A rental firm leases transplanting cells to plant nurseries for the sowing season. It needs a ceiling-mounted six-axis robot arm with a gripper that lifts freshly sown, soft peat plugs out of gridded trays, two at a time, and sets them on a conveyor. The arm hangs over the line so that the floor stays free for trolleys. Units are trucked, hung and taken down several times a year, run two shifts in damp, dusty halls, and are crashed by operators who are new to them. Whatever gives way in a crash must be renewable with the arm hanging.

The controller cabinet exists and is not part of this work. The maker has milling, turning, grinding, sheet-metal, printing and assembly shops, with foundries, die casters, moulders, forges, rubber cutters, platers and drive suppliers within a day's drive.

| Subject | Target or limit |
|---|---|
| Volume | 400 a year |
| Payload at the flange, gripper included | 7 kg |
| Plugs | two at once, up to 50 g each, tray pitch 22 mm |
| Work area | 550 mm from the base axis, 1.3 m below the ceiling face |
| Base swing | at least ±150°; half a turn in 1.2 s |
| Repeatability | ±0.05 mm |
| Position at the tray after re-hanging | within 0.5 mm |
| Width across shoulder and arm | 250 mm at most, to pass between tray stacks |
| Mass with gripper and ceiling plate | 55 kg at most |
| Travel limits | mechanical stops on the three main axes |
| Supply | 220 V single phase, 2.4 kW; air at 6 bar |
| Protection of the arm | IP54 |
| Mounting | four M10 on a 160 mm square |
| Tool flange | ISO 9409-1-31.5-4-M5 |
| Works cost without controller | 9,000 euros |

The designer's answer:

**1. Link lengths from the tray level**

The gripper takes about 416 mm below the flange, and the flange lies 96 mm from the wrist centre. With the work 1.3 m down, the wrist centre is therefore 788 mm below the ceiling. I put J2 380 mm down and 50 mm forward of J1, with a 340 mm upper arm and a 350 mm forearm set 50 mm off the elbow axis. Stretched, J2 to wrist is 340 + √(350² + 50²) = 694 mm. At tray level that leaves 50 + √(694² − 408²) = 611 mm from J1.

**2. Torque at each axis**

The worst static case is the arm held level with 7 kg. The wrist sets the limit: I allow the load 16 N·m about J4 and J5, which puts 7 kg 233 mm from J5. With estimated link masses, J2 holds 9.81 × (7×0.17 + 4×0.34 + 3×0.54 + 1.5×0.69 + 7×0.93) = 115 N·m. J3 holds 9.81 × (3×0.2 + 1.5×0.35 + 7×0.59) = 52 N·m.

| Axis | Static need, N·m | Rated / peak, N·m | Servo | Total ratio | Speed |
|---|---|---|---|---|---|
| J1 | none, vertical | 99 / 170 | 400 W | 100 | 375°/s |
| J2 | 115 | 178 / 300 | 750 W | 100 | 300°/s |
| J3 | 52 | 79 / 130 | 400 W | 80 | 375°/s |
| J4 | 16 | 21 / 34 | 200 W | 65 | 450°/s |
| J5 | 16 | 20 / 50 | 100 W | 80 | 450°/s |
| J6 | 7 kg up to 130 mm off axis | 9 / 18 | 50 W | 81 | 480°/s |

Planetary gearboxes cost less, but 3 arc minutes of backlash at J2 is 0.6 mm at the wrist. All six axes get strain-wave reducers. Every servo has a brake, because a hanging arm drops when power goes.

**3. Keeping the arm under 250 mm wide**

A J2 servo in line with its reducer would end 57 + 25.5 + 130 = 212.5 mm from the arm's middle, and only 125 mm is allowed. So the servos of J2, J3 and J5 lie beside their axes and drive through toothed belts, as do those of J1 and J4, whose axes carry the harness. The upper arm then measures 2 × (87 + 0.8 + 22) = 220 mm over its covers. J6 is driven directly, inside the wrist.

J2, J3 and J5 are forks. A housed size 32 unit is 142 mm across, too wide for the shoulder's 132 mm cheeks. A component set is 110 mm across and fits, but I must then supply its bearings:
- A steel pot in one cheek carries the circular spline, a four-point bearing and the lip seal's track.
- A hollow stub in the other cheek carries a second bearing, and the harness passes through it.
- A picked shim preloads the pair.

At J2 the bearings stand 70 mm apart, so J1's peak torque loads each with 170 / 0.07 = 2.4 kN. Twelve M5 screws on a 50 mm radius hold the reducer. At 300 N·m each must carry 500 N by friction, which takes 3.3 kN of clamping at a coefficient of 0.15. Tightened to 6.5 N·m, each gives about 6.5 kN.

J1 and J4 use hollow units with their own crossed rollers, because the harness runs along those axes.

**4. Castings that 400 a year can pay for**

The links must be stiff, closed and light. Milling them from solid wastes most of the block and cannot reach the inner rooms. Die casting would need tools for thirteen different shapes, which 400 sets a year would not repay within the cost aim. I choose sand castings in A356, with walls of about 3.5 to 5.5 mm, milled at seats and seams. The upper arm's two covers are one part.

**5. Crashes, trucking and re-hanging**

- J1 to J3 have a steel dog between two polyurethane buffers, met about a degree past the software limit. At peak torque J2's buffer carries 300 / 0.052 = 5.8 kN on 16.5 × 25 mm, or 14 MPa. A hit at full speed is more than the buffers take undamaged. The dog is left soft, and is meant to bend before a casting breaks; I must still calculate the loads at which dog, window and lugs give way.
- At J2 and J3 dog and buffers come out through a window under the cable-side cover. The dog fits its window with 0.1 mm on each side, which would let damp and dust past, so a bead of soft sealant closes the gap and is renewed with the dog. The model doesn't list it yet.
- J1's ±170° leaves no room for such a window, so its stop lies in the base, and the shoulder must come off to renew it. That misses the brief. Before release I must still work out an opening at the side of base and shoulder rim, through which J1's dog and buffers come out with the arm hanging, a screwed plate that holds them in the base, a new place for J1's gauge pin holes, which lie right outside the dog, and the base's strength there. The model has none of this yet.
- A round and a diamond pin locate the foot. The diamond has 0.07 mm of play, 195 mm from the round pin. That is ±0.035 × 710 / 195 = ±0.13 mm at full reach.
- Gauge pin holes restore each axis's zero after an encoder is changed.
- On the truck only the brakes hold the joints. A transport cradle has yet to be designed.

**6. Taking hold of a soft plug**

Suction leaks through peat, and jaws need room that a 22 mm grid does not leave. Each head pushes in four 2 mm needles. Their rods hang from a brass spider and slide through swivelling guides, so the slant grows from 7.5° to 12.5° over the 25 mm stroke and the points close on the plug. Drawing back, the needles leave the plug against the cage's slotted floor. The heads stand 88 mm apart, four tray cells. With the valves off, heads are up and needles drawn in, so a power cut drops the plugs.

**7. Cables through five joints**

One connector on the rear lid takes everything from the cabinet. The harness runs through tubes at J1 and J4 and through the stubs of the forks. At J4 two ties on the axis, 226 mm apart, spread the twist: 160° / 0.226 m = 708° per metre. The 4 mm air hoses see a shear of 2 mm × 12.4 rad/m = 2.5%. That is more twist than hose makers like, and the screened data pairs bear it too. Both need their makers' limits and a life test; failing that, J4's range must shrink, which the brief leaves free. The gripper is fed from the cell's side, outside the arm.

**8. Making**

- Links, base, rear box and covers: sand cast with draft, milled, painted.
- Pots, stubs, clamps, input shafts: turned steel, ground where bearings or seals sit.
- Input caps and J6 adapter: turned aluminium.
- Motor plates, lids, brackets, cages: laser cut, bent where needed.
- Gaskets: cut from 1 mm rubber on steel-rule dies.
- Stop buffers: milled polyurethane.
- Spiders: milled brass. Needles, rods and posts: stainless bar.
- Bought: servos, reducers, bearings, seals, belts, pulleys, cylinders, valves, connectors.

**9. Assembly and service**

1. Fit the J1 stop and seal in the base, then join reducer and shoulder to it.
2. Put in the J1 servo through the rear window and tension its belt.
3. Slide each hub into its fork. Fit pot, shim and stub, then the reducer, clocked as its screws are tightened. The input shaft goes in as one unit with its cap. At J2 and J3 the stop follows, and its dog is sealed in its window.
4. Fit the forearm with the J4 drive, then wrist, J6 unit and flange.
5. Thread and tie the harness, set the zeros, close the covers.
6. Hang the arm and fit the gripper.

Belts J2 to J5 are reached under the covers. J1's is slackened with a key through the ceiling plate. The harness passes through the loops of the J1 and J4 belts, so it must be freed at one end before either is changed.

**10. Check against the brief**

| Target | Verdict |
|---|---|
| 400 a year | the processes suit it; shop hours per arm are to be worked out |
| 7 kg payload | static torque met by calculation, up to 16 N·m about J4 and J5; moving at full speed to be tested |
| Two 50 g plugs | met by estimate: the gripper held level leaves 0.7 kg at the needles for 2 × 0.05 = 0.1 kg; grip to be tested |
| 550 mm at 1.3 m | met, 611 mm |
| ±150° | met, ±170° |
| Half a turn in 1.2 s | to be tested; 0.3 s ramps give 180/375 + 0.3 = 0.78 s, up to 7.8 kg·m² |
| ±0.05 mm | to be tested |
| Re-hanging within 0.5 mm | to be tested; with the ceiling plate left in the cell's frame, the pins' play adds about 0.13 mm |
| 250 mm wide | met, 220 mm |
| 55 kg | met by estimate, 49 kg |
| Mechanical stops | present on J1 to J3; full-speed hit to be tested |
| Crash parts renewed while hanging | provided for at J2 and J3, where drawing out a bent dog is to be tested; missed at J1, where the shoulder must come off; bent gripper heads unscrew from their bracket, and the shock on the reducers needs a sum |
| 2.4 kW, 6 bar | air met, as each lift gives 0.6 × π/4 × (16² − 8²) = 90 N for a head under 25 N; power to be tested: all servos at their rating total 1.9 kW, about 2.4 kW at 80%, and short peaks go beyond that; the controller's ramps must be set to hold the sum within 2.4 kW, for which half a turn has 1.2 − 0.78 = 0.42 s to spare |
| IP54 | to be tested; lip seals at all joints, but only the support bearings' own seals on the forks' cable side, gaskets under all covers, and a bead of soft sealant round the dogs at the stop windows of J2 and J3 |
| M10 square, ISO flange | met: four M10 on 160 mm; four M5 on 31.5 mm, 40 mm spigot |
| 9,000 euros | not costed, which needs suppliers' quotes before release; served by sand castings, component sets, catalogue belts and the shared cover |

Other weak spots: J5 has only a quarter in hand over its static load, and the gripper's air manifold can touch the forearm when the wrist bends, so the cell's program keeps them apart. Jogging by hand can still bring them together, so the manifold needs a fixed place clear of the wrist. The life of reducers, belts and bearings over two shifts is not yet calculated. The blackened tool bracket would rust in damp halls and must be zinc-plated or painted.

design.py (build123d, millimetres) builds the pieces and their assembly, and ends with product, the parts list, where each made piece names the folder of its shop programs. Its other words: bodies: what moves as one, the first standing still; joins: how the copies of a body hold; joints: a tree, each at 0 in the pose drawn; stops: copies that meet at the end of a range; loops: pins that close a linkage; couples: gears, screws, belts and cables; order: each copy with the way it comes from, and how far; show: about six seconds of the product at work; stands: false if it is held, hung or bolted down; mounted: what a wall, door or bench holds; yearly: how many are made in a year; spec: the ratings, loads, sizes and flows of such a product; drives: what moves each axis; tools: tool points with their payload; harnesses: wires and cables with their ends, holds and runs, cut to length. Part 1 of 5:

FILE: design.py
"""Ceiling-mounted six-axis arm, 7 kg, with a two-head needle gripper."""

import math
from collections import namedtuple
from functools import cache

from build123d import *


# ---------------------------------------------------------------- axes
J2_OFFSET, J2_DROP, UPPER_ARM, J4_OFFSET, FOREARM, FLANGE = 50, 380, 340, 50, 350, 96
POSE = {"J1": -35, "J2": 7, "J3": -8, "J4": 0, "J5": -89, "J6": 35}
LIMITS = {"J1": (-170, 170), "J2": (-75, 110), "J3": (-120, 50), "J4": (-160, 160), "J5": (-120, 120), "J6": (-360, 360)}

TOOL_H = 416.2  # z = 0 is the level of the work under the tool
LEAN, DROOP = math.radians(POSE["J2"]), -math.radians(POSE["J2"] + POSE["J3"])
CEILING = J2_DROP + UPPER_ARM * math.cos(LEAN) + J4_OFFSET * math.cos(DROOP) + FOREARM * math.sin(DROOP) + FLANGE + TOOL_H

# The links' frames: x forward, y toward the belt side, z toward the ceiling.
L0 = Pos(0, 0, CEILING)
L1 = L0 * Rot(0, 0, POSE["J1"])
L2 = L1 * Pos(J2_OFFSET, 0, -J2_DROP) * Rot(0, -POSE["J2"], 0)
L3 = L2 * Pos(0, 0, -UPPER_ARM) * Rot(0, -POSE["J3"], 0)
L4 = L3 * Pos(0, 0, -J4_OFFSET) * Rot(POSE["J4"], 0, 0)
L5 = L4 * Pos(FOREARM, 0, 0) * Rot(0, -POSE["J5"] - 90, 0)
L6 = L5 * Pos(0, 0, -FLANGE) * Rot(0, 0, POSE["J6"])

X, Y, Z = Vector(1, 0, 0), Vector(0, 1, 0), Vector(0, 0, 1)
DRAFT = math.tan(math.radians(1.2))
CLEARANCE = {2.5: 2.9, 3: 3.4, 4: 4.5, 5: 5.5, 6: 6.6, 8: 9, 10: 11}
PITCH = {2.5: 0.45, 3: 0.5, 4: 0.7, 5: 0.8, 6: 1, 8: 1.25, 10: 1.5}
HEAD = {2.5: 4.5, 3: 5.5, 4: 7, 5: 8.5, 6: 10, 8: 13, 10: 16}
KEY = {2.5: 2, 3: 2.5, 4: 3, 5: 4, 6: 5, 8: 6, 10: 8}
KEYWAY = {8: (2, 1.2, 1), 11: (4, 2.5, 1.8), 12: (4, 2.5, 1.8), 14: (5, 3, 2.3), 19: (6, 3.5, 2.8)}  # DIN 6885: width, depth in shaft and in hub

# Machined features. at: the middle of the mouth; out: the way that the mouth faces; island: a boss that is left in a seat.
# fine: a fine thread's pitch. A track is a round-ended slot on an arc, which goes down from its place.
Holes = namedtuple("Holes", "at out d depth thread reamed fine", defaults=(0, False, 0))
Seat = namedtuple("Seat", "at out d depth lead island", defaults=(0, 0))
Track = namedtuple("Track", "place radius width depth start end")


def frame(at, out, across=None):
    """A place whose z axis points along out."""
    return Plane(at, across or (Y if abs(out.X) > 0.9 else X), out).location


def axis_of(place):
    return Plane(place).z_dir


def spots(place, points, z=0):
    return [(place * Pos(x, y, z)).position for x, y in points]


def circle(pcd, count, first=0):
    turns = [math.radians(first + 360 * k / count) for k in range(count)]
    return [(pcd / 2 * math.cos(t), pcd / 2 * math.sin(t)) for t in turns]


def grid(width, height, x=0, y=0):
    return [(x + i * width / 2, y + j * height / 2) for i, j in ((1, 1), (-1, 1), (-1, -1), (1, -1))]


def on_side(points, y):
    return [Vector(x, y, z) for x, z in points]


def tapped(at, out, size, thread):
    return Holes(at, out, size, thread + 3 * PITCH[size], thread)


def seat(place, z, d, depth, lead=0, island=0):
    return Seat((place * Pos(0, 0, z)).position, axis_of(place), d, depth, lead, island)


def normals(rim):
    return [math.atan2(b[1] - a[1], b[0] - a[0]) - math.acos((a[2] - b[2]) / math.dist(a[:2], b[:2])) for a, b in zip(rim, [*rim[1:], rim[0]])]


def corner(x, y, r):
    return x, y, 0, r


def chain(*rim):
    """An anticlockwise outline of tangents and arcs, through circles (x, y, r) and rounded corners; r < 0 is a hollow."""
    ways, circles = normals(rim), []
    for k, (x, y, r, *blend) in enumerate(rim):
        if blend:
            turn = (ways[k] - ways[k - 1] + math.pi) % math.tau - math.pi
            r, middle = math.copysign(blend[0], turn), ways[k - 1] + turn / 2
            x, y = x - r * math.cos(middle) / math.cos(turn / 2), y - r * math.sin(middle) / math.cos(turn / 2)
        circles.append((x, y, r))
    return circles


def rounded(x0, x1, y0, y1, r):
    return chain(corner(x1, y1, r), corner(x0, y1, r), corner(x0, y0, r), corner(x1, y0, r))


def arcs(rim, inset=0, least=3):
    """The arcs (x, y, r, from, to) of a chain that is moved inward by inset; corners keep the least radius."""
    ways, found = normals(rim), []
    for k, (x, y, r) in enumerate(rim):
        start = ways[k - 1]
        sweep = (ways[k] - start) % math.tau - (r < 0) * math.tau
        radius = max(r - inset, min(least, r)) if r > 0 else r - inset
        back = (radius - r + inset) / math.cos(sweep / 2) if radius > r - inset else 0
        found.append((x - back * math.cos(start + sweep / 2), y - back * math.sin(start + sweep / 2), radius, start, start + sweep))
    return found


def outline(rim, inset=0, least=3):
    bows = [[Vector(x + r * math.cos(t), y + r * math.sin(t)) for t in (a, (a + b) / 2, b)] for x, y, r, a, b in arcs(rim, inset, least)]
    edges = []
    for bow, following in zip(bows, [*bows[1:], bows[0]]):
        edges += [Edge.make_three_point_arc(*bow), Edge.make_line(bow[2], following[0])]
    return Wire(edges)


def along_rim(rim, inset, points):
    """The places nearest to the points that lie inset from the outline."""
    line = outline(rim, inset)
    return [(round(p.X, 1), round(p.Y, 1)) for p in (line.closest_points(point)[0] for point in points)]


def hull(points, r):
    """The chain that wraps equal circles round the points."""
    left = lambda o, a, b: (a[0] - o[0]) * (b[1] - o[1]) - (a[1] - o[1]) * (b[0] - o[0]) > 1e-6
    rim = []
    for run in (sorted(points), sorted(points, reverse=True)):
        half = []
        for p in run:
            while len(half) > 1 and not left(half[-2], half[-1], p):
                half.pop()
            half.append(p)
        rim += half[:-1]
    return [(x, y, r) for x, y in rim]


# ---------------------------------------------------------------- servos, reducers and belts
# The servos have the catalogue sizes of short 220 V types with brake, shaft seal and key.
# A servo's origin is the middle of its flange face, and its shaft points along z.
Servo = namedtuple("Servo", "watts square flange pilot pcd screw shaft reach length plugs grams amps leads", defaults=(0,))
S750 = Servo(750, 80, 7, 70, 90, 5, 19, 35, 130, 90, 2900, 4.2)
FLAT400 = Servo(400, 80, 7, 70, 90, 5, 14, 30, 99, 74, 2000, 2.5)
S400 = Servo(400, 60, 6, 50, 70, 4, 14, 30, 114, 0, 1500, 2.5)
S200 = Servo(200, 60, 6, 50, 70, 4, 11, 30, 97, 65, 1100, 1.4)
S100 = Servo(100, 40, 4, 30, 46, 3, 8, 25, 102, 60, 620, 1.0)
S50 = Servo(50, 40, 4, 30, 46, 3, 8, 25, 88, 56.5, 510, 1.0, 3)  # its flying leads leave through moulded grommets
STATOR_END, BRAKE_END = 0.52, 0.83

# Hollow strain-wave units: the origin is on the fixed face, and the input points along z.
Hollow = namedtuple("Hollow", "size ring ring_t case case_t ring_pcd case_pcd count screw shaft bore reach boss tube_pcd passage grams")
H32 = Hollow(32, 142, 23, 115, 13, 132, 100, 12, 5, 45, 36, 35, 64, 46, 31, (1340, 1300, 540))
H17 = Hollow(17, 80, 16, 62, 16, 72, 53, 8, 3, 25, 19, 30, 44, 28, 16.5, (345, 360, 155))

# The wrist's hat unit: the ring with the flexspline stands still, and the circular spline turns in it on crossed rollers.
Hat = namedtuple("Hat", "size ring ring_t ring_pcd race spline length out_pcd count screw cup seal seal_t grams")
T14 = Hat(14, 70, 16.5, 64, 53, 50, 23.5, 44, 8, 3, 36, 58, 4, (165, 200, 45))

# Long-cup, high-torque component sets. length: from the cup's boss to the circular spline, whose pilot faces the cup.
Cup = namedtuple("Cup", "size flange width length pilot pcd count screw cup boss bore out_pcd out_count out_screw grams")
C32 = Cup(32, 110, 14, 28, 90, 100, 12, 5, 81, 52, 26, 40, 8, 8, (470, 110, 310))
C25 = Cup(25, 85, 10, 24, 67, 75, 12, 4, 62, 40, 20, 30, 8, 6, (205, 55, 160))
C17 = Cup(17, 60, 6.5, 20, 48, 54, 8, 3, 42, 27, 10, 19, 6, 5, (70, 22, 58))
CUP_WALL, CUP_BOSS, CUP_PILOT, CLAMP_T = 0.5, 3, 2.5, 5

Bearing = namedtuple("Bearing", "name bore outer width ring")
X6812, X6809 = Bearing("6812 X-2RS C3, four-point contact", 60, 78, 10, 66), Bearing("6809 X-2RS C3, four-point contact", 45, 58, 7, 49)
X6707 = Bearing("6707 X-2RS C3, four-point contact", 35, 44, 5, 38)
B6812, B6810, B6806 = Bearing("6812-2RS", 60, 78, 10, 66), Bearing("6810-2RS", 50, 65, 7, 55), Bearing("6806-2RS", 30, 42, 7, 34)
B6001, B6901, B6900 = Bearing("6001-ZZ", 12, 28, 8, 17), Bearing("6901-ZZ", 12, 24, 6, 15.8), Bearing("6900-ZZ", 10, 22, 6, 13.8)
B688, B684 = Bearing("688-ZZ", 8, 16, 5, 10.6), Bearing("684-ZZ", 4, 9, 4, 5.6)
Seal = namedtuple("Seal", "shaft outer width")
Circlip = namedtuple("Circlip", "groove t band lug")
CIRCLIPS = {8: Circlip(7.6, 0.8, 1.5, 3.2), 12: Circlip(11.5, 1, 1.8, 3.3)}  # DIN 471; the groove is 0.1 wider than the ring

# A fork joint. seat: the cheeks' machined faces; half: the hub's faces; web: the inside of the wall that the cup is screwed to.
# A steel pot in the belt-side cheek carries the circular spline, the lip seal's track and the main bearing; a stub in the other, the support bearing.
# The main bearing takes thrust both ways and holds the cup square to the spline; its seats and the warm hub use up its C3 clearance.
# No ring of the two is loose, and the stub's shim sets them against each other, with the fork as the spring.
# The input shaft runs on both sides of the wave generator: in the cap, behind a lip seal, and on a pilot bearing in the cup's clamp.
Pot = namedtuple("Pot", "d bore flange_t")
Fork = namedtuple("Fork", "centre cup seat half web pot main cap_t input pilot input_seal seal seal_t "
                          "support stub_bore stub_flange stub_pcd stub_screw first belt_way")
J2 = Fork((J2_OFFSET, -J2_DROP), C32, 57, 46, 18, Pot(90, 85, 5), X6812, 6.5, B6001, B6900, Seal(15, 30, 5), 105, 6, B6812, 52, 84, 76, 4, 15, -121)
J3 = Fork((0, -UPPER_ARM), C25, 63, 54, 33, Pot(68, 64, 6), X6809, 6.5, B6901, B688, Seal(15, 30, 5), 82, 6, B6810, 43, 70, 62, 3, 11, -94)
J5 = Fork((FOREARM, 0), C17, 43, 35, 21.5, Pot(48, 44.5, 8), X6707, 4, B688, B684, Seal(10, 18, 4), 58, 4, B6806, 25, 50, 42, 3, 22.5, 176)
STOCK, CHEEK_GAP, STUB_T, PILOT, LEAD = 1.5, 2, 4, 4, 0.5
SLIP, BOND = 0.03, 0.02  # the play of a spigot and of an H7 seat for retaining compound
SNUG, CLOSE = 0.005, 0.01  # the play of the ground and of the bored pilots that centre a component set
K5, TIGHT = 0.005, 0.01  # the interference of bearing seats
SHIM, PRELOAD = 0.5, 0.1  # the shim is picked so much thicker than the gap that is measured behind the support bearing
RIM, RIM_H, CORD, REBATE, SPACER = 1.5, 2, 1, 0.75, 2  # a cap's rim round its reducer, its O-ring and the rebate for it, and the ring under a pulley
SEAL_WALL = 2.5  # of the boss round a cap's seal

Belt = namedtuple("Belt", "pitch length driver driven")
BELTS = {"J1": Belt(5, 330, 24, 48), "J2": Belt(5, 405, 28, 28), "J3": Belt(5, 500, 24, 24), "J4": Belt(3, 249, 30, 39), "J5": Belt(3, 315, 22, 22)}
STRONG_BELTS = ("J2", "J4", "J5")  # these are of the high-power grade
Tooth = namedtuple("Tooth", "cord groove deep crest width face flange hub screw back")  # ISO 13050 H5M and H3M
TOOTH = {5: Tooth(0.57, 3.1, 2.2, 0.48, 9, 11, 1, 7.5, 4, 1.7), 3: Tooth(0.38, 1.82, 1.28, 0.26, 6, 7.5, 1, 5, 3, 1.2)}
SERVOS = {"J1": FLAT400, "J2": S750, "J3": S400, "J4": S200, "J5": S100, "J6": S50}
GEARING = {"J1": 50, "J2": 100, "J3": 80, "J4": 50, "J5": 80, "J6": 80}
FORKS, HOLLOWS = {"J2": J2, "J3": J3, "J5": J5}, {"J1": H32, "J4": H17}
FLAT = 0.5


def tip(pitch, teeth):
    return pitch * teeth / math.pi - 2 * TOOTH[pitch].cord


def centres(joint):
    pitch, length, driver, driven = BELTS[joint]
    free = length - pitch * (driver + driven) / 2
    return (free + math.sqrt(free**2 - 2 * (pitch * (driven - driver) / math.pi) ** 2)) / 4


def belt_side(fork):
    return frame(Vector(fork.centre[0], fork.seat, fork.centre[1]), Y)


def cable_side(fork):
    return frame(Vector(fork.centre[0], -fork.seat, fork.centre[1]), -Y)


def cheek_wall(fork):
    return fork.seat - fork.half - CHEEK_GAP


def motor_place(joint):
    return Pos(*circle(2 * centres(joint), 1, FORKS[joint].belt_way)[0], MOTOR_PADS)


Levels = namedtuple("Levels", "cup clamp hub spline collar seal cap bearing spacer pulley")


def levels(fork):
    """Where the pieces along a fork's input shaft begin, from the cheek's seat; clamp is the clamp's top, and hub the wave generator's."""
    spline, collar = fork.pot.flange_t, fork.input_seal.width + 1
    cup, cap = spline - fork.cup.length, spline + fork.cup.width
    bearing = cap + REBATE
    spacer = bearing + fork.input.width
    return Levels(cup, cup + CUP_BOSS + CLAMP_T, spline - collar, spline, bearing - collar, bearing - collar + 0.75, cap, bearing, spacer, spacer + SPACER)


# Reducers and servos in the frame of the link that carries them.
J1_DECK, J4_DECK, J4_PADS, WRIST_NOSE, ADAPTER_T, MOTOR_PADS = -166, 66, 37, -58, 4.5, 6
REDUCER = {"J1": Pos(0, 0, J1_DECK), "J4": frame(Vector(J4_DECK, 0, -J4_OFFSET), -X), "J6": Pos(0, 0, WRIST_NOSE - ADAPTER_T),
           **{joint: belt_side(fork) for joint, fork in FORKS.items()}}

# Motor plates, in their servo's frame. The slots run along the belt.
Carrier = namedtuple("Carrier", "t slots screw travel slant margin")
CARRIERS = {"J1": Carrier(5, grid(18, 100, -29.5), 5, 2, 0, 8),
            "J2": Carrier(5, [(50, 22), (50, -28), (-48, -28), (-47, 4)], 4, 1.5, 59, 6.5),
            "J3": Carrier(4, grid(78, 40, 0, 6), 4, 1.5, 86, 6),
            "J4": Carrier(4, grid(52, 50, centres("J4")), 3, 3, 0, 5),
            "J5": Carrier(4, grid(54, 26), 3, 1.2, 0, 5)}
MOTOR = {"J1": frame(Vector(-centres("J1"), 0, -124), -Z, -X), "J2": REDUCER["J2"] * motor_place("J2"),
         "J3": REDUCER["J3"] * motor_place("J3"), "J4": frame(Vector(J4_PADS - CARRIERS["J4"].t, 0, centres("J4") - J4_OFFSET), X, -Z),
         "J5": REDUCER["J5"] * motor_place("J5") * Rot(0, 0, 180), "J6": frame(Vector(0, 0, -S50.plugs), -Z)}
BELT_AT = {"J1": 22, "J4": 13.75,  # the belt's middle, from the servo's flange
           **{joint: levels(fork).pulley + TOOTH[BELTS[joint].pitch].face / 2 - MOTOR_PADS for joint, fork in FORKS.items()}}

# Catalogue pulleys with finished bores. A motor's has two flanges, and the belt slides onto the other from the side.
# Those on solid shafts are keyed, and a hub has two set screws; the hollow units' thin shafts have two flats for them.
Pulley = namedtuple("Pulley", "pitch teeth bore hub flanged")
PULLEYS = {}
for joint, belt in BELTS.items():
    shaft, screw = SERVOS[joint].shaft, TOOTH[belt.pitch].screw
    bore, hub = (HOLLOWS[joint].shaft, HOLLOWS[joint].shaft + 2 * screw + 2) if joint in HOLLOWS else (FORKS[joint].input.bore, 0)
    PULLEYS[f"{joint} motor pulley"] = Pulley(belt.pitch, belt.driver, shaft, shaft + KEYWAY[shaft][0] + 2 * screw, True)
    PULLEYS[f"{joint} input pulley"] = Pulley(belt.pitch, belt.driven, bore, hub, False)

# ---------------------------------------------------------------- base
FOOT, FOOT_T, FOOT_HOLES, BARREL, BASE_H, BASE_WALL = 192, 18, 160, 190, 187, 5.5
NECK_X, NECK_HALF, BOX_X, BOX_KNEE, BOX_HALF, BOX_TOP, LID_T = -100, 66, -165, -137, 75, -12, 4
DECK_TOP, MOUTH, CLOSING, CLOSING_T, CLOSING_DEEP, CLOSING_PCD = -159, 154, 180, 2, 6, 167
J1_SEAL, J1_ZERO = (152, 5), (106, 0)
BOX_RIB, BOX_RIB_H, BOX_RIB_HOLES, BREATHER = (-154, -140), 2, (-62, 0), (-123, 0)
EARTH_AT, BASE_EARTH_AT, LOCK_WASHER, EYELET = (40, -170), (-32, -165), 1, 0.9
WINDOW_CORNERS = [corner(60, -158, 4), corner(60, -38, 4), corner(44, -38, 6), corner(44, -19, 4), corner(-44, -19, 4), corner(-44, -38, 6),
                  corner(-60, -38, 4), corner(-60, -158, 4)]  # the J1 servo goes in here
EARTH_NOTCH = [corner(BASE_EARTH_AT[0] + y, z, 4) for y, z in ((-9, -158), (-9, -173), (9, -173), (9, -158))]  # bares the base for its earth lug
WINDOW, BOX_WINDOW = chain(*WINDOW_CORNERS), chain(*WINDOW_CORNERS, *EARTH_NOTCH)
BOX_SCREWS = [(k * 53, z) for k in (1, -1) for z in (-28, -172)]
BOX_RIM, NECK = rounded(-BOX_HALF, BOX_HALF, -BASE_H, BOX_TOP, 6), rounded(-NECK_HALF, NECK_HALF, 1.5 - BASE_H, BOX_TOP - 1.5, 6)
LID_SCREWS = [(k * 69.5, z) for k in (1, -1) for z in (-18, -72, -127, -181)]
GASKET, SQUEEZED = 1, 0.8
LID_X = BOX_X - SQUEEZED - LID_T
SOCKET_Z, SOCKET, SOCKET_HOLES, SOCKET_CUTOUT, SOCKET_H, HOOD_H = -132, (93, 43), (103, 32), (82, 35), 28, 68  # size 16B
BASE_PORTS = [(y, z) for z in (-48, -74) for y in (-45, -18)]
UNION, UNION_PITCH, UNION_THREAD, UNION_END = 10, 1, 10, (7.6, 17)  # M10x1 bulkhead unions; the inner end passes the 9 bore of that thread
BOARD, BOARD_AT, BOARD_HOLES, SPACER_H = (64, 56), (30, -58), (56, 48), 6
CELL_Y, CELL_PEGS = 11, (23.25, 6)  # an AA cell's holder on the board
KEY_HOLES, KEY_HOLE = [(p.X, p.Y) for p in spots(MOTOR["J1"], CARRIERS["J1"].slots)], 8  # the J1 belt is slackened from above
CEILING_PLATE, CEILING_T, CEILING_EYE = rounded(-100, 100, -290, 130, 6), 16, (0, -165, 122)

# ---------------------------------------------------------------- links: side outlines (x, z) at the covers' seams
WALL, COVER_WALL = 4.5, 3.5
RING, RING_TOP, RING_FOOT, CHEEK_EDGE = 200, -188, -200, 5
SHOULDER = chain(corner(69, -201, 8), corner(-83, -201, 12), corner(-80, -304, 200), (*J2.centre, 66), corner(69, -285, 100))
SHOULDER_CAVITY = chain(corner(64, -214, 8), corner(-78, -214, 8), corner(-75.3, -302.7, 195), (*J2.centre, 61.5), corner(64, -286.4, 105))
ARM_TOP = (-13, -145)
ARM = chain((0, 0, 66), corner(-61, -68, 200), (*ARM_TOP, 56), (*J3.centre, 56), corner(41.5, -112, 300))
CROTCH, FLARE_Z = 132, -151
GATE_FLAT = 66.6  # where the runner is milled off the upper arm's hub
FOREARM_ROOT, FOREARM_TOP, FORK_ROOT = 105, 51.5, 278
FORE = chain(corner(FOREARM_ROOT, 42, 6), corner(FOREARM_ROOT, -42, 6), corner(138, -51, 30), corner(230, -53, 600), (*J5.centre, 41),
             corner(230, 53, 600), corner(138, 51, 30))
ELBOW_BACK, ELBOW_FRONT, ELBOW_HALF, J4_SEAL = -74, 104, 41, (88, 5)
ELBOW_RIM = rounded(-ELBOW_HALF, ELBOW_HALF, -93, 64, 10)
ELBOW_RIB, ELBOW_RIB_TOP = 10, 11
WRIST_BARREL, WRIST_NECK = 82, T14.ring + 2 * RIM
WRIST_GROOVES = rounded(-32, 32, -8, 8, 5)  # in the neck: one passes the J6 leads, and the other the key for the earth screw
FOREARM_DIMPLES = [(141, 0), (141, -18), (155, -18), (169, -18)]
FOREARM_PORTS, USER_X, USER_PLATE, USER_HOLES, USER_SOCKET = [(160, 0), (178, 0)], 215, 48, 39, 20
OVAL, OVAL_DEEP, OVAL_SCREW = (302, 0, 24, 13), 5.5, [(306, 0)]  # the recess in the near forearm cover: x, z, length, height

# A cover rises from its rim to its crown. seam: the link's face; notch and lug: the width and the floor of the screws' recesses.
Cover = namedtuple("Cover", "rim crown seam height full screw notch lug points")
SHOULDER_COVER = Cover(SHOULDER, chain(corner(-3, -230, 3), corner(-13, -230, 3), corner(-12, -294, 135), (47, -375, 4), corner(-3, -292, 135)),
                       84, 23, 2.6, 4, 10, 6,
                       along_rim(SHOULDER, 4.7, [(54, -204), (73, -295), (110, -353), (87, -431), (-2, -416), (-58, -322), (-71, -203)]))
CAPSULE = [(*ARM_TOP, 55.5), (*J3.centre, 55.5)]
CAPSULE_AXIS = Axis((*J3.centre, 0), Vector(ARM_TOP) - Vector(J3.centre))
CAPSULE_PLACE = Plane(CAPSULE_AXIS.position, CAPSULE_AXIS.direction).location
ARM_COVER = Cover(CAPSULE, [(*ARM_TOP, 4), (*J3.centre, 4)], 87, 22, 3, 4, 10, 6,
                  [(p.X, p.Y) for p in spots(CAPSULE_PLACE, [(-51, 0), (246.4, 0), *((x, k * 51) for x in (2, 97, 192) for k in (1, -1))])])
FORE_COVER = Cover(FORE, chain(corner(135, 20, 8), corner(135, -20, 8), corner(160, -25, 30), corner(230, -26, 600), (347, 0, 18),
                               corner(230, 26, 600), corner(160, 25, 30)), 54, 18, 1.9, 3, 8, 4,
                   along_rim(FORE, 4.2, [(x, k * z) for k in (1, -1) for x, z in ((119, 44), (204, 48), (274, 45), (353, 37))] + [(390, 0)]))
FORE_BELT_COVER = FORE_COVER._replace(height=26, lug=8)  # deeper, over the J5 gear
ELBOW_COVER = Cover(ELBOW_RIM, rounded(-6, 6, -48, 20, 4), -ELBOW_BACK, 28, 2.4, 3, 8, 5, [(k * 35.5, z) for k in (1, -1) for z in (58.5, -87.5)])
ARM_BLANKS, NOTCH_W, NOTCH_Y = [(61.5, -2), (42.5, -92), (-48, -56)], 14, (41, 48)  # plugged holes for fixing equipment, in notches
OPEN_NOTCHES = [(*ARM_BLANKS[0], -1), (*ARM_BLANKS[1], -1), (*ARM_BLANKS[1], 1)]  # these run out through the arm's front: x, z, side

# A stop is a steel dog between two long polyurethane buffers. At J2 and J3 its body fills a window in the near cheek, and tooth and buffers
# run in a groove of the hub, which ends in solid lugs; all three come out through the window. At J1, where the range leaves no room for that,
# tooth and buffers lie in a pocket of the base, and a peg on the tooth runs in the shoulder's groove.
# width and depth are those of the buffers' room; reach: the angle from the tooth's middle to the centre of a buffer's nose
Stop = namedtuple("Stop", "radius bearing width depth tooth reach screw")
STOPS = {"J1": Stop(85, 0, 12, 20, 30, 36, 0), "J2": Stop(52, 157, 18, 25, 14, 27, 5), "J3": Stop(43, 70, 14, 18, 10, 27, 4)}
DOG_PLAY, DOG_EAR, DOG_LIFT, BULGE, STOP_WALL, STOP_LUG = 0.2, 45, 0.5, 1.5, 4, 10  # the ear and the lug are angles
J1_PEG, J1_GROOVE = (11, 9), 9

# At an axis's zero a gauge pin passes through one link into a reamed hole of the next: radius and bearings in fork and hub, and the place along J4.
ZEROS, ZERO_PIN, J4_ZERO = {"J2": (50, 330, 330), "J3": (41, 300, 300), "J5": (31, 180, 90)}, 4, 101

# Cable brackets: the origin is under the foot, between its holes; the tongue stands at y
BRACKET_T, BRACKET_W, BRACKET_HOLES, BRACKET_HEEL, BRACKET_Y, BRACKET_H, LONG_BRACKET_H = 1.5, 24, [(7, 0), (-7, 0)], -5, 8, 22, 44
BASE_LEDGE, FOREARM_LEDGE = frame(Vector(0, -62, -30), Z), frame(Vector(158, -18.5, -16), -Y)
BRACKETS = {"shoulder": [frame(Vector(-6, -J2.seat, -328), -Y) * Rot(0, 0, -48)],
            "upper arm": [frame(Vector(-8, -J3.seat, z), -Y) * Rot(0, 0, 90) for z in (-224, -266)],
            "forearm": [frame(Vector(272, -J5.seat, 12), -Y)]}
ELBOW_BRACKET, AXIS_BRACKET = (frame(Vector(x, 0, z), -X, -Y) for x, z in ((J4_PADS, -86), (-50, -87)))
AXIS_HOLES, AXIS_FOOT, AXIS_TONGUE, AXIS_Y, AXIS_H, AXIS_TIE, AXIS_WAIST = [(17, 0), (-17, 0)], (43, 9), 13, 29, 23, 18, (8, 5)

# Earth studs on bosses of the links: the lug's wire leaves along x
EARTH_BOSS = 5
EARTHS = {"shoulder": [frame(Vector(45, -J2.seat - EARTH_BOSS, -312), -Y, -X)],
          "upper arm": [frame(Vector(24, -J3.seat - EARTH_BOSS, -245), -Y, -X)],
          "elbow": [frame(Vector(-50, -35.5, -J4_OFFSET), -X, -Z)],
          "forearm": [frame(Vector(262, -J5.seat - EARTH_BOSS, z), -Y, -X) for z in (-35, -8)],
          "wrist": [frame(Vector(-26.5, 3, -6), -Z, -Y)]}

# ---------------------------------------------------------------- flange and tool
ISO_PCD, ISO_SPIGOT, ISO_RECESS, ISO_PIN, FLANGE_T, FLANGE_RIM = 31.5, 40, 20, 5, 10, 3.5  # ISO 9409-1-31.5-4-M5
CLOSURE, CLOSURE_T = 39, 1  # a disc behind the flange keeps the J6 grease in
TOOL_X, HEAD_PITCH, HEAD_Y, TOOL_HUB, TOOL_HUB_H, TOOL_SPIGOT = 20, 88, -60, 62, 6, 16
TOOL_T, TOOL_BEND, TOOL_W, TOOL_BACK, TOOL_FRONT, TOOL_FOOT, TOOL_LIP = 5, 10, 156, 28, -33, -197, -41
TOOL_WINDOWS = [rounded(TOOL_X + x - half, TOOL_X + x + half, *span, 8) for x, half, *span in ((-33, 15, -90, -39), (33, 15, -90, -39), (0, 22, -187, -124))]
HEADS = [Pos(TOOL_X + k * HEAD_PITCH / 2, 0, 0) for k in (-1, 1)]
SLIDE, SLIDE_HOLES, SLIDE_RODS, LIFT, LIFT_OUT = (64, 33, 96), grid(22, 60, 0, -149), 46, 50, 35
HEAD_Z, HEAD_T, HEAD_SCREWS = -242, 6, [(12, 11.5), (-12, 11.5)]
HEAD_PLATE = chain(*(corner(x, y, 2) for x, y in ((35, 25), (-35, 25), (-35, -25), (-18, -25), (-18, -80),
                                                  (-35, -80), (-35, -96), (18, -96), (18, -40), (35, -40))))
STROKE, NOSE = 25, 20
SPIDER, SPIDER_W, SPIDER_R, SPIDER_T, SPIDER_Z, SPIDER_TURN = 50, 16, 9, 20, -316, -20
ARM_D, ARM_END, ARM_PEG, ARM_Z = 16, 45, (12, 7), 2.5
CAGE_Z, CAGE_T, CAGE_R, CAGE_EAR, CAGE_H, CAGE_SLOT = -414, 2.5, 20.5, 13, 42, (23, 5)
# Each needle's rod hangs on a pin in the spider and slides through a guide that swivels in the cage. In a tray of 22 pitch
# the four points enter a cell on a circle of 18.5, and close to one of 2 at a depth of 24, as their slant grows from 7.5 to 12.5 degrees.
PIVOT_R, PIVOT_Z, PIVOT_PIN, GUIDE_R, GUIDE_Z, GUIDE_D, GUIDE_PIN = 21.5, -7, (2, 18), 13.5, 30, 9, 6
ROD_D, ROD_TOP, ROD_L, NEEDLE_D, NEEDLE_L, NEEDLE_SEAT, SWIVEL_PLAY = 4, 2.5, 68, 2, 33, 7, 0.1
GUIDE_DROP, GUIDE_WASHER = SPIDER_Z + PIVOT_Z - CAGE_Z - GUIDE_Z, (3.2, 9, 0.8)
POST_CIRCLE, POST_TURN, POST_D = 80, 45, 8
POSTS = circle(POST_CIRCLE, 2, POST_TURN)
JUNCTION, JUNCTION_AT, JUNCTION_LID, JUNCTION_HOLES, JUNCTION_CORNERS = (125, 85, 38), (18, -31), 12, [(40, -2), (-40, -2)], grid(109, 69)
VALVE_W, VALVE_L, VALVE_H, VALVE_HALF, VALVE_HOLES = 12.5, 84, 24, 35, [(0, 30), (0, -30)]


# ---------------------------------------------------------------- features
def side(y):
    return Plane.XZ.offset(-y)


def across(x):
    return Plane.YZ.offset(x)


def revolved(points, place=Pos(), mode=Mode.ADD):
    """Turns the half section (r, z) about the z axis of the place; a third number rounds that corner."""
    with BuildSketch(Plane(place * Plane.XZ.location)) as section:
        Polygon(*(point[:2] for point in points), align=None)
        for r, z, blend in (point for point in points if len(point) > 2):
            fillet(section.vertices().sort_by_distance((r, z))[0], blend)
    revolve(section.sketch, Axis(place), mode=mode)


def discs(d, z0, z1, points=((0, 0),), place=Pos(), mode=Mode.ADD, bore=0, taper=0):
    with BuildSketch(Plane(place).offset(z0)) as section:
        with Locations(*points):
            Circle(d / 2)
            if bore:
                Circle(bore / 2, mode=Mode.SUBTRACT)
    if taper:
        lean = abs(z1 - z0) * math.tan(math.radians(taper))
        add([Solid.make_cone(d / 2, d / 2 - lean, abs(z1 - z0), Plane(p, z_dir=axis_of(place) * (z1 - z0))) for p in spots(place, points, z0)], mode=mode)
    else:
        extrude(section.sketch, z1 - z0, mode=mode)


def prism(rim, z0, z1, place=Pos(), mode=Mode.ADD, inset=0):
    with BuildSketch(Plane(place).offset(z0)) as section:
        add(Face(outline(rim, inset)))
    extrude(section.sketch, z1 - z0, dir=axis_of(place), mode=mode)


def block(x0, x1, y0, y1, z0, z1, mode=Mode.ADD):
    with Locations(((x0 + x1) / 2, (y0 + y1) / 2, (z0 + z1) / 2)):
        Box(abs(x1 - x0), abs(y1 - y0), abs(z1 - z0), mode=mode)


def hexagon(flats, z0, z1, mode=Mode.ADD):
    with BuildSketch(Plane.XY.offset(z0)) as section:
        RegularPolygon(flats / 2, 6, major_radius=False)
    extrude(section.sketch, z1 - z0, mode=mode)


def arc_slot(track, mode=Mode.ADD, taper=0):
    with BuildSketch(Plane(track.place)) as section:
        SlotArc(Edge.make_circle(track.radius, start_angle=track.start, end_angle=track.end), track.width)
    extrude(section.sketch, track.depth, dir=-axis_of(track.place), taper=taper, mode=mode)


def lofted(sections, mode=Mode.ADD, ruled=True):
    """Lofts through (plane, chain, inset)."""
    add(Solid.make_loft([plane * outline(rim, inset) for plane, rim, inset in sections], ruled), mode=mode)


def drafted(rim, half, inset=0, mode=Mode.ADD):
    """A side outline drawn to both sides of the parting, with its draft."""
    lofted([(side(-half), rim, inset), (side(0), rim, inset - half * DRAFT), (side(half), rim, inset)], mode)


def cutter(cut):
    r, middle = cut.d / 2, [(0, -cut.depth), (0, 0)]
    rim, places = [(r, 0)], [cut.at] if isinstance(cut, Seat) else cut.at
    if isinstance(cut, Holes):
        if 0 < cut.thread < cut.depth:
            r -= PITCH[cut.d] / 2
            rim += [(cut.d / 2, -cut.thread), (r, -cut.thread)]
    elif cut.island:
        boss = cut.island / 2
        middle = [(boss, -cut.depth), *[(boss, -cut.lead)] * bool(cut.lead), (boss - cut.lead, 0)]
    elif cut.lead:
        rim = [(r + cut.lead, 0), (r, -cut.lead)]
    section = Face(Wire.make_polygon([(x, 0, z) for x, z in [*rim, (r, -cut.depth), *middle]]))
    tool = Solid.revolve(section, 360, Axis.Z)
    return [frame(at, cut.out) * Rot(0, 0, 7) * tool for at in places]


def key_shape(shaft, z0, z1, mode=Mode.ADD):
    """A round-ended parallel key on the +x side of a shaft, or its pocket."""
    width, sunk, _ = KEYWAY[shaft]
    with BuildSketch(across(shaft / 2 - sunk)) as section:
        with Locations((0, (z0 + z1) / 2)):
            SlotOverall(z1 - z0, width, 90)
    extrude(section.sketch, width, mode=mode)


def keyed_bore(shaft, z0, z1):
    width, _, deep = KEYWAY[shaft]
    discs(shaft, z0, z1, mode=Mode.SUBTRACT)
    block(0, shaft / 2 + deep, -width / 2, width / 2, z0, z1, Mode.SUBTRACT)


def machine(*cuts):
    """Cuts the seats, then drills and taps the holes."""
    for cut in cuts:
        if isinstance(cut, Seat):
            add(cutter(cut), mode=Mode.SUBTRACT)
    if holes := [tool for cut in cuts if isinstance(cut, Holes) for tool in cutter(cut)]:
        add(holes, mode=Mode.SUBTRACT)


def through(place, points, d, top, bottom=0, thread=False, reamed=False):
    return Holes(spots(place, points, top), axis_of(place) * math.copysign(1, top - bottom), d, abs(top - bottom), abs(top - bottom) * thread, reamed)


def blind(place, points, size, thread, z=0):
    return tapped(spots(place, points, z), axis_of(place), size, thread)


def stepped(steps, inside=False, edge=0.3):
    """The line (r, z) along steps (d, z0, z1) that follow each other upward, with its standing corners chamfered."""
    line, way = [], -1 if inside else 1
    for k, (d, z0, z1) in enumerate(steps):
        free = [not 0 <= n < len(steps) or way * (d - steps[n][0]) > 3 * edge for n in (k - 1, k + 1)]
        line += [(d / 2 - way * edge, z0), (d / 2, z0 + edge)] if free[0] else [(d / 2, z0)]
        line += [(d / 2, z1 - edge), (d / 2 - way * edge, z1)] if free[1] else [(d / 2, z1)]
    return line


def profile(outside, inside=(), edge=LEAD):
    """The outer and the inner line of a turned piece."""
    return stepped(outside, False, edge), stepped(inside, True, edge)


def turned(lines, place=Pos(), mode=Mode.ADD):
    outside, inside = lines
    revolved([*outside, *(inside[::-1] or [(0, outside[-1][1]), (0, outside[0][1])])], place, mode)


# ---------------------------------------------------------------- what is machined on the castings
def stop_window(joint):
    """The dog's place in the fixed link."""
    stop = STOPS[joint]
    if joint in FORKS:
        place, depth = cable_side(FORKS[joint]) * Pos(0, 0, STOCK), STOCK + cheek_wall(FORKS[joint])
    else:
        place, depth = frame(-Z * BASE_H, -Z), stop.depth
    return Track(place, stop.radius, stop.width, depth, stop.bearing - stop.reach, stop.bearing + stop.reach)


def dog_seat(joint):
    stop = STOPS[joint]
    return stop_window(joint)._replace(width=stop.width - 2, depth=STOCK, start=stop.bearing - DOG_EAR, end=stop.bearing + DOG_EAR)


def dog_ears(joint, bearing=0):
    return [circle(2 * STOPS[joint].radius, 1, bearing + k * DOG_EAR)[0] for k in (1, -1)]


def stop_groove(joint):
    """The groove in the moving link, whose ends are met a degree past the limits."""
    stop, (low, high) = STOPS[joint], LIMITS[joint]
    if joint in FORKS:
        place, depth, more = side(-FORKS[joint].half).location, stop.depth, stop.reach + 0.9
    else:
        place, depth, more = Pos(0, 0, RING_TOP), J1_GROOVE, 0.7
    return Track(place, stop.radius, stop.width, depth, stop.bearing - high - more, stop.bearing - low + more)


def walled(track, lug=STOP_LUG):
    """The metal round a track."""
    return track._replace(width=track.width + 2 * STOP_WALL + 1, depth=track.depth + STOP_WALL, start=track.start - lug, end=track.end + lug)


def zero_point(joint, hub=False):
    radius, *bearings = ZEROS[joint]
    return circle(2 * radius, 1, bearings[hub])


def cap_room(fork):
    return fork.cup.flange + 2 * RIM + 1


def cheek_cuts(joint):
    """The pot's seat in one cheek of a fork, and the stub's in the other."""
    fork = FORKS[joint]
    cup, far, near, wall = fork.cup, belt_side(fork), cable_side(fork), cheek_wall(fork)
    carrier, motor = CARRIERS[joint], MOTOR[joint]
    cuts = {"reducer face": seat(far, STOCK, cap_room(fork), STOCK),
            "reducer bore": seat(far, 0, fork.pot.d, wall, LEAD),
            "reducer screws": through(far, circle(cup.pcd, cup.count, fork.first), cup.screw, 0, -wall, True),
            "plate pads": through(motor, carrier.slots, 16, STOCK),
            "plate screws": blind(motor, carrier.slots, carrier.screw, 2 * carrier.screw + 1),
            "stub face": seat(near, STOCK, fork.stub_flange + 5, STOCK),
            "stub bore": seat(near, 0, fork.support.ring - 1, wall, LEAD),
            "stub screws": through(near, circle(fork.stub_pcd, 4, 45), fork.stub_screw, 0, -wall, True),
            "zeroing plug": through(near, zero_point(joint), ZERO_PIN + 1, STOCK, -wall, True)}
    if joint in STOPS:
        cuts["stop screws"] = through(near, dog_ears(joint, STOPS[joint].bearing), STOPS[joint].screw, 0, -wall, True)
    return cuts


def hub_cuts(joint):
    """A hub's seats for the lip seal, the main bearing, the cup and the support bearing."""
    fork, far, near = FORKS[joint], frame(Vector(), Y), frame(Vector(), -Y)
    cup, main, face, room = fork.cup, fork.main, fork.seat + levels(fork).cup, fork.pot.d + 3
    return {"seal seat": seat(far, fork.half, fork.seal, fork.seal_t, LEAD),
            "pot room": seat(far, fork.half, room, fork.half - face),
            "bearing boss": seat(far, face, room, main.width, LEAD, main.bore + K5),
            "ring relief": seat(far, face - main.width, room, 0.6, 0, main.ring - 0.4),
            "clamp pilot": seat(far, face, cup.bore, PILOT + 0.5, 0.3),
            "output screws": through(far, circle(cup.out_pcd, cup.out_count), cup.out_screw, face, fork.web, True),
            "bearing seat": seat(near, fork.half, fork.support.outer + BOND, fork.support.width, LEAD),
            "zeroing hole": through(near, zero_point(joint, True), ZERO_PIN, fork.half, fork.half - 5, reamed=True)}


def cover_cuts(cover):
    return {f"{name} cover screws": tapped(on_side(cover.points, k * cover.seam), Y * k, cover.screw, 2 * cover.screw + 0.5)
            for name, k in (("far", 1), ("near", -1))}


def bracket_cuts(places, pad=28):
    out = axis_of(places[0])
    return {"bracket pads": Holes([p.position + out * STOCK for p in places], out, pad, STOCK),
            "bracket screws": tapped([s for p in places for s in spots(p, BRACKET_HOLES)], out, 3, 4.5)}


def earth_cuts(body, faced=True):
    at, out = [stud.position for stud in EARTHS[body]], axis_of(EARTHS[body][0])
    seats = {"earth seats": Holes([point + out * STOCK for point in at], out, 14, STOCK)} if faced else {}
    return {**seats, "earth screws": tapped(at, out, 4, 7)}


def earth_bosses(body):
    for stud in EARTHS[body]:
        discs(11, -10, STOCK, place=stud, mode=Mode.SUBTRACT)


def earth_rib(body):
    """A boss that stands off a wall; its face is left as cast, and bare."""
    prism([(0, 0, 5), (0, 12, 5)], -12, 0, EARTHS[body][0], Mode.SUBTRACT)


DOWN, FRONT, REAR = frame(Vector(), -Z), frame(Vector(0, 0, -J4_OFFSET), X), frame(Vector(), -X)
J1_OUTPUT, J4_OUTPUT = J1_DECK - H32.case_t - H32.ring_t, J4_DECK + H17.case_t + H17.ring_t
J4_SEAL_AT = J4_OUTPUT - 1 - J4_SEAL[1]  # the J1 and J4 seals run on the ground steel rings of their reducers
DOWELS = [(82, 56), (-56, -82)]  # the foot seats one way round only
FOOT_PIN, FOOT_PIN_DEEP, DIAMOND = (6, 20), 9, (5.93, 1.5, 4)  # the second pin's head is a diamond: across its lands, their width, its thickness
DIAMOND_PRESS = 0.02  # of its p6 shank
BASE_CUTS = {"closing recess": seat(Pos(), 0, CLOSING + 1, CLOSING_DEEP),
             "closing screws": blind(Pos(), circle(CLOSING_PCD, 6, 30), 4, 6.5, -CLOSING_DEEP),
             "bolt holes": through(Pos(), grid(FOOT_HOLES, FOOT_HOLES), 11, 0, -FOOT_T),
             "bolt seats": through(Pos(), grid(FOOT_HOLES, FOOT_HOLES), 22, -FOOT_T - 3, -FOOT_T),
             "deck seats": through(Pos(), circle(H32.case_pcd, H32.count, 15), 12, DECK_TOP + 1, DECK_TOP),
             "dowel holes": through(Pos(), DOWELS, 6, 0, -10, reamed=True),
             "plate pads": through(MOTOR["J1"], CARRIERS["J1"].slots, 16, MOTOR["J1"].position.Z, CARRIERS["J1"].t),
             "plate screws": tapped(spots(MOTOR["J1"], CARRIERS["J1"].slots, CARRIERS["J1"].t), Z, 5, 12),
             "seal seat": seat(DOWN, BASE_H, *J1_SEAL, LEAD),
             "ring room": seat(DOWN, BASE_H, H32.ring + 4, 12),
             "reducer pilot": seat(DOWN, 3 - J1_DECK, H32.case, 3, LEAD),
             "deck screws": through(Pos(), circle(H32.case_pcd, H32.count, 15), 5.5, J1_DECK, DECK_TOP),
             "zeroing hole": through(DOWN, [J1_ZERO], 5, BASE_H, BASE_H - 11, reamed=True),
             "box screws": blind(frame(X * NECK_X, -X, -Y), BOX_SCREWS, 5, 11),
             "earth screw": tapped([Vector(NECK_X, *BASE_EARTH_AT)], -X, 4, 8),
             **bracket_cuts([BASE_LEDGE])}
BOX_CUTS = {"screw faces": through(across(0).location, BOX_SCREWS, 12, NECK_X - 6 - STOCK, NECK_X - 6),
            "screw holes": through(across(0).location, BOX_SCREWS, 5.5, NECK_X - SQUEEZED, NECK_X - 6 - STOCK),
            "lid screws": blind(frame(X * BOX_X, -X, -Y), LID_SCREWS, 4, 8.5),
            "rib holes": Holes([Vector(sum(BOX_RIB) / 2, y, -BASE_H - BOX_RIB_H) for y in BOX_RIB_HOLES], -Z, 3, 2.5),
            "breather face": Holes([Vector(*BREATHER, -BASE_H)], -Z, 16, 1.5),
            "breather": Holes([Vector(*BREATHER, 1.5 - BASE_H)], -Z, 8, 4.5, 4.5)}
SHOULDER_CUTS = {"output pilot": seat(Pos(), RING_TOP, H32.ring + 0.1, RING_TOP - J1_OUTPUT, LEAD),
                 "output screws": blind(Pos(), circle(H32.ring_pcd, H32.count, 15), 5, 14, J1_OUTPUT),
                 "zeroing hole": through(Pos(), [J1_ZERO], 5, RING_TOP, -208, reamed=True),
                 "fixture holes": Holes(on_side([(50, -226), (50, -284)], J2.seat), Y, 6.6, 10),
                 "cap room": seat(belt_side(J2), SHOULDER_COVER.seam - J2.seat, cap_room(J2), SHOULDER_COVER.seam - J2.seat - STOCK),
                 **cheek_cuts("J2"), **cover_cuts(SHOULDER_COVER), **bracket_cuts(BRACKETS["shoulder"], 32), **earth_cuts("shoulder")}
ARM_CUTS = {**hub_cuts("J2"), **cheek_cuts("J3"), **cover_cuts(ARM_COVER), **bracket_cuts(BRACKETS["upper arm"]), **earth_cuts("upper arm")}
for name, k, blanks in (("near", -1, ARM_BLANKS), ("far", 1, ARM_BLANKS[1:2])):
    ARM_CUTS[f"{name} notches"] = Holes(on_side(blanks, k * NOTCH_Y[1]), Y * k, NOTCH_W, NOTCH_Y[1] - NOTCH_Y[0])
    ARM_CUTS[f"{name} blanks"] = tapped(on_side(blanks, k * NOTCH_Y[0]), Y * k, 4, 7)
ELBOW_CUTS = {**hub_cuts("J3"), **earth_cuts("elbow", False),
              "J4 seal seat": seat(FRONT, ELBOW_FRONT, J4_SEAL[0], ELBOW_FRONT - J4_SEAL_AT, LEAD),
              "J4 zeroing hole": Holes([Vector(J4_ZERO, 53, -J4_OFFSET)], Y, 3, 10, reamed=True),
              "rib hole": Holes([Vector(ELBOW_FRONT, 0, ELBOW_RIB_TOP - 4)], X, 3, 6),
              "ring room": seat(FRONT, ELBOW_FRONT, H17.ring + 3, ELBOW_FRONT - J4_DECK - 2),
              "reducer pilot": seat(FRONT, J4_DECK + 2, H17.case, 2, LEAD),
              "deck screws": through(FRONT, circle(H17.case_pcd, H17.count, 22.5), 3.4, J4_DECK, J4_DECK - 8),
              "deck seats": through(FRONT, circle(H17.case_pcd, H17.count, 22.5), 10, J4_DECK - 9, J4_DECK - 8),
              "plate pads": through(MOTOR["J4"], CARRIERS["J4"].slots, 12, CARRIERS["J4"].t - STOCK, CARRIERS["J4"].t),
              "plate screws": tapped(spots(MOTOR["J4"], CARRIERS["J4"].slots, CARRIERS["J4"].t), -X, 3, 7),
              "bracket pads": through(ELBOW_BRACKET, BRACKET_HOLES, 11, STOCK),
              "bracket screws": blind(ELBOW_BRACKET, BRACKET_HOLES, 3, 7),
              "axis bracket pads": through(AXIS_BRACKET, AXIS_HOLES, 9, STOCK),
              "axis bracket screws": blind(AXIS_BRACKET, AXIS_HOLES, 3, 7),
              "cover screws": tapped([Vector(ELBOW_BACK, y, z) for y, z in ELBOW_COVER.points], -X, 3, 7)}
FOREARM_CUTS = {"output pilot": seat(REAR, -J4_OUTPUT, H17.boss, 14, LEAD),
                "output screws": blind(REAR, circle(H17.ring_pcd, 12, 15), 3, 10, -J4_OUTPUT),
                "zeroing hole": Holes([Vector(J4_ZERO, H17.ring / 2, 0)], Y, 3, 6, reamed=True),
                "dimples": through(Pos(), FOREARM_DIMPLES, 6, FOREARM_TOP + 2, FOREARM_TOP - 1),
                "air ports": through(Pos(), FOREARM_PORTS, UNION, FOREARM_TOP, 43, True)._replace(fine=UNION_PITCH),
                "socket hole": seat(Pos(USER_X, 0), FOREARM_TOP, 36, 9),
                "socket plate screws": through(Pos(USER_X, 0), grid(USER_HOLES, USER_HOLES), 3, FOREARM_TOP, 43, True),
                **{f"ledge {name}": cut for name, cut in bracket_cuts([FOREARM_LEDGE]).items()},
                **cheek_cuts("J5"), **cover_cuts(FORE_COVER), **bracket_cuts(BRACKETS["forearm"]), **earth_cuts("forearm")}
PORT_FLAT = rounded(150, 243, -27, 27, 6)
J6_SCREWS, FLANGE_SCREWS = (circle(pcd, T14.count, 180 / T14.count) for pcd in (T14.ring_pcd, T14.out_pcd))
WRIST_CUTS = {**hub_cuts("J5"), **earth_cuts("wrist", False), "adapter bore": seat(DOWN, -WRIST_NOSE, 54, 9, LEAD),
              "reducer screws": blind(DOWN, J6_SCREWS, T14.screw, 10.5, -WRIST_NOSE)}
CAP_RELIEF = Seat(Vector(*J5.centre, 0), -Z, cap_room(J5), 7.5)  # in the screw bosses of the forearm's belt cover
OVAL_THREAD = through(Pos(0, 0, FORE_COVER.height - OVAL_DEEP), OVAL_SCREW, 4, 0, -6, True)


def cheek_room(cover, rim, floor, k, inset=0):
    """The hollow of a cheek, which runs out through the seam as a core print, less the bosses of the cover's screws."""
    with BuildPart() as room:
        lofted([(side(k * floor), rim, inset), (side(k * (cover.seam + 20)), rim, inset + 1)])
        fillet(room.edges().group_by(Axis(Vector(), Y * k))[0], 2)
        discs(2 * cover.screw + 2, -k * (floor - 1), -k * (cover.seam + STOCK), cover.points, side(0).location, Mode.SUBTRACT)
    return room.part

def cheek_pads(joint, floor, brackets):
    """Leaves metal for the reducer, the stub, the motor plate, the stop dog, the zeroing plug and the cable brackets."""
    fork, carrier = FORKS[joint], CARRIERS[joint]
    for place, bore in ((belt_side(fork), fork.pot.d), (cable_side(fork), fork.support.ring - 1)):
        discs(fork.cup.flange + 1, floor - fork.seat - 1, STOCK, place=place, mode=Mode.SUBTRACT)
        discs(bore - 5, fork.half + CHEEK_GAP - fork.seat, STOCK + 1, place=place)
    discs(2 * carrier.screw + 4, -2 * carrier.screw - 8, STOCK, carrier.slots, MOTOR[joint], Mode.SUBTRACT)
    discs(11, floor - fork.seat - 1, STOCK, zero_point(joint), cable_side(fork), Mode.SUBTRACT)
    if joint in STOPS:
        arc_slot(walled(dog_seat(joint), 0), Mode.SUBTRACT)
    for place in brackets:
        prism(rounded(-12, 12, -6, 7, 4), floor - fork.seat - 1, STOCK, place, Mode.SUBTRACT)


def hub_rooms(fork, boss):
    """Leaves metal for a hub's web and bearing seat, and cores its cable side."""
    far, near = frame(Vector(), Y), frame(Vector(), -Y)
    discs(fork.pot.d + 15, fork.web, fork.half, place=far, mode=Mode.SUBTRACT)
    discs(boss, fork.half - fork.seal_t - 5, fork.half + 5, place=far, mode=Mode.SUBTRACT)
    discs(boss, fork.half - fork.support.width - 3, fork.half + 5, place=near, mode=Mode.SUBTRACT)
    discs(fork.support.outer - 3, 0, fork.half + 20, place=near, taper=1.2)


def hub_core(fork):
    """The core of the recess that takes the reducer."""
    with BuildPart() as core:
        discs(fork.pot.d, fork.seat + levels(fork).cup + STOCK, fork.half + 15, place=frame(Vector(), Y), taper=1.5)
    return core.part


# ---------------------------------------------------------------- base
@cache
def base_skin():
    with BuildPart() as skin:
        revolved([(0, -BASE_H), (BARREL / 2, -BASE_H, 1), (BARREL / 2, -10), (0, -10)])
        with BuildPart():  # foot
            drafted(rounded(2 - FOOT / 2, FOOT / 2 - 2, -FOOT_T, 10, 2), FOOT / 2)
            prism(rounded(-FOOT / 2 - 1, FOOT / 2 + 1, -FOOT / 2, FOOT / 2, 16), -30, 0, mode=Mode.INTERSECT)
        drafted(rounded(NECK_X - 6, -40, 1.5 - BASE_H, BOX_TOP - 1.5, 3), NECK_HALF)
        fillet([skin.edges().sort_by_distance((-NECK_HALF, k * NECK_HALF, -BASE_H / 2))[0] for k in (1, -1)], 8)
        block(NECK_X - 20, NECK_X, -90, 90, -200, 0, Mode.SUBTRACT)
        drafted(chain(corner(121, -171, 3), corner(90, -160, 3), corner(90, -186, 3), corner(121, -186, 3)), 9)  # zeroing lug
        for x in (-40, 40):  # datum pads
            lofted([(side(y), rounded(x - 7, x + 7, -16, -3, 2), inset) for y, inset in ((-90, 0), (-FOOT / 2 - 3, 0.4))])
    return skin.part


@cache
def base_room():
    bore = BARREL - 2 * BASE_WALL
    with BuildPart() as room:
        revolved([(0, 25), (MOUTH / 2, 25), (MOUTH / 2, -15), (bore / 2, -19, 4), (bore / 2, DECK_TOP + 1, 4), (27, DECK_TOP + 1),
                  (27, J1_DECK - 3), (88, J1_DECK - 3, 3), (88, 9 - BASE_H, 3), (H32.ring / 2, 9 - BASE_H), (H32.ring / 2, -BASE_H - 25),
                  (0, -BASE_H - 25)])
        prism(WINDOW, NECK_X - 25, -45, across(0).location)
        discs(14, CARRIERS["J1"].t - STOCK, MOTOR["J1"].position.Z - DECK_TOP, CARRIERS["J1"].slots, MOTOR["J1"], Mode.SUBTRACT)
        prism(rounded(-12, 12, -35, 5, 3), -9, STOCK, BASE_LEDGE, Mode.SUBTRACT)
        arc_slot(walled(stop_window("J1"), 3), Mode.SUBTRACT)
    return room.part


def make_base():
    with BuildPart() as base:
        add(base_skin())
        add(base_room(), mode=Mode.SUBTRACT)
        machine(*BASE_CUTS.values())
        arc_slot(stop_window("J1"), Mode.SUBTRACT)
    return base.part


def box_sections(inset, front):
    return [(across(BOX_X), BOX_RIM, inset), (across(BOX_KNEE), BOX_RIM, inset + 0.6), (across(front), NECK, inset)]


def box_rib(*ends):
    """The rib across the box's underside, with its draft."""
    rim = rounded(7 - BOX_HALF, BOX_HALF - 7, -BASE_H - BOX_RIB_H, 4 - BASE_H, 1.5)
    lofted([(across(x), rim, (x - BOX_RIB[0]) * DRAFT) for x in ends])


@cache
def rear_box_skin():
    with BuildPart() as skin:
        lofted(box_sections(0, NECK_X))
        box_rib(BOX_X, BOX_RIB[1])
        block(BOX_X, BOX_RIB[0], -BOX_HALF, BOX_HALF, -BASE_H - 5, -BASE_H, Mode.SUBTRACT)
    return skin.part


@cache
def rear_box_room():
    with BuildPart() as room:
        lofted([(across(BOX_X - 20), BOX_RIM, WALL + 0.5), *box_sections(WALL, NECK_X - 6 - STOCK)])
        discs(11, BOX_X - STOCK, BOX_X + 15, LID_SCREWS, across(0).location, Mode.SUBTRACT)
        lofted([(across(NECK_X - 10), BOX_WINDOW, 0), (across(NECK_X + 20), BOX_WINDOW, 0.6)])
    return room.part


def make_rear_box():
    with BuildPart() as box:
        add(rear_box_skin())
        add(rear_box_room(), mode=Mode.SUBTRACT)
        prism(BOX_RIM, -SQUEEZED, 0, across(NECK_X).location, Mode.SUBTRACT)
        machine(*BOX_CUTS.values())
    return box.part


# ---------------------------------------------------------------- shoulder
@cache
def shoulder_skin():
    seam = SHOULDER_COVER.seam
    with BuildPart() as skin:
        with BuildSketch(Plane.XZ) as column:
            Polygon((0, RING_TOP), (0, -300), (71, -300), (80, -222), (RING / 2, RING_FOOT - 3), (RING / 2, RING_TOP), align=None)
            fillet(column.vertices().sort_by(Axis.Y)[2], 25)
            fillet(column.vertices().group_by(Axis.X)[-1].sort_by(Axis.Y)[0], 4)
        revolve(axis=Axis.Z)
        for k in (1, -1):
            lofted([(side(k * y), rounded(-150, 150, -320, RING_FOOT, 3), inset) for y, inset in ((seam, 0), (seam + 25, -0.6))], Mode.SUBTRACT)
        drafted(SHOULDER, seam)
        drafted(rounded(90, 113, -207, RING_TOP - 0.5, 2), 9)  # zeroing lug
    return skin.part


def shoulder_gap(wall=0):
    with BuildPart() as gap:
        drafted(chain(corner(140, -246, 6), corner(49, -313, 75), corner(-105, -315, 6), corner(-105, -470, 6), corner(140, -470, 6)),
                J2.half + CHEEK_GAP + wall, -wall)
    return gap.part


@cache
def shoulder_room():
    floor = J2.seat - 3.5
    middle = chain(corner(63, -214, 8), corner(-76, -214, 8), corner(-73, -275, 60), corner(-63, -308, 5), corner(46, -307.5, 48), corner(63, -294, 8))
    with BuildPart() as room:
        revolved([(0, -214), (75, -214), (68, -282), (0, -282)])
        block(50, 80, -40, 40, -290, -200, Mode.INTERSECT)
        prism(middle, -floor + 5, floor + 6, side(0).location)
        for k in (1, -1):
            add(cheek_room(SHOULDER_COVER, SHOULDER_CAVITY, floor, k))
        prism(rounded(-42, 42, -42, 41, 5), -12 - MOTOR_PADS, -MOTOR_PADS, MOTOR["J2"])
        revolved([(0, -222), (46, -222), (46, -209), (57, -209), (57, J1_OUTPUT + STOCK), (H32.ring / 2 - 2, J1_OUTPUT + STOCK),
                  (H32.ring / 2 - 2, RING_TOP + 25), (0, RING_TOP + 25)])
        cheek_pads("J2", floor, BRACKETS["shoulder"])
        earth_bosses("shoulder")
    return room.part


def forked(skin, gap, blend=3):
    """The skin less a gap, with the new edges rounded."""
    with BuildPart() as fork:
        add(skin)
        add(gap, mode=Mode.SUBTRACT)
        rims = [e for e in fork.edges(Select.LAST) if max(Compound(shape.shells()).distance_to(e @ 0.5) for shape in (skin, gap)) < 0.001]
        fillet(sorted(rims, key=lambda e: [round(v, 2) for v in e @ 0.5]), blend)
    return fork.part


def make_shoulder():
    with BuildPart() as shoulder:
        add(forked(shoulder_skin(), shoulder_gap(), CHEEK_EDGE))
        add(shoulder_room(), mode=Mode.SUBTRACT)
        machine(*SHOULDER_CUTS.values())
        for track in (stop_groove("J1"), dog_seat("J2"), stop_window("J2")):
            arc_slot(track, Mode.SUBTRACT)
    return shoulder.part


# ---------------------------------------------------------------- upper arm
def flare(wall=0):
    """What the hub's sides give up to the shoulder's cheeks; it sweeps out to the covers' round ends."""
    with BuildPart() as relief:
        with BuildSketch(Plane.XY.offset(FLARE_Z)) as section:
            with Locations((ARM_TOP[0], 0)):
                Polygon((64.5 - wall, J2.half - wall), (250, J2.half - wall), (250, 120), (61 - wall, 120), align=None)
            fillet(section.vertices().group_by(Axis.Y)[0].sort_by(Axis.X)[0], 15 + wall)
            mirror(about=Plane.XZ)
        revolve(axis=Axis((ARM_TOP[0], 0, FLARE_Z), -Y), revolution_arc=180)
    return relief.part


def scoop(wall=0):
    """The hollow in the upper arm's front, which runs down into the fork."""
    with BuildPart() as hollow:
        for z, floor, half in ((-80, 51, 43), (-120, 32, 52), (-170, 25, 57), (-260, 20, 55)):
            with BuildSketch(Plane.XY.offset(z)):
                with Locations((floor + 42, 0)):
                    Ellipse(42 + wall, half + wall)
        loft()
    return hollow.part


@cache
def upper_arm_skin():
    with BuildPart() as skin:
        drafted(ARM, ARM_COVER.seam)
    return forked(skin.part, flare(), 4)


def upper_arm_gap(wall=0):
    with BuildPart() as gap:
        drafted(chain((0, -UPPER_ARM + CROTCH - 100, 100), (0, -UPPER_ARM, 85)), J3.half + CHEEK_GAP + wall, -wall)
    return gap.part
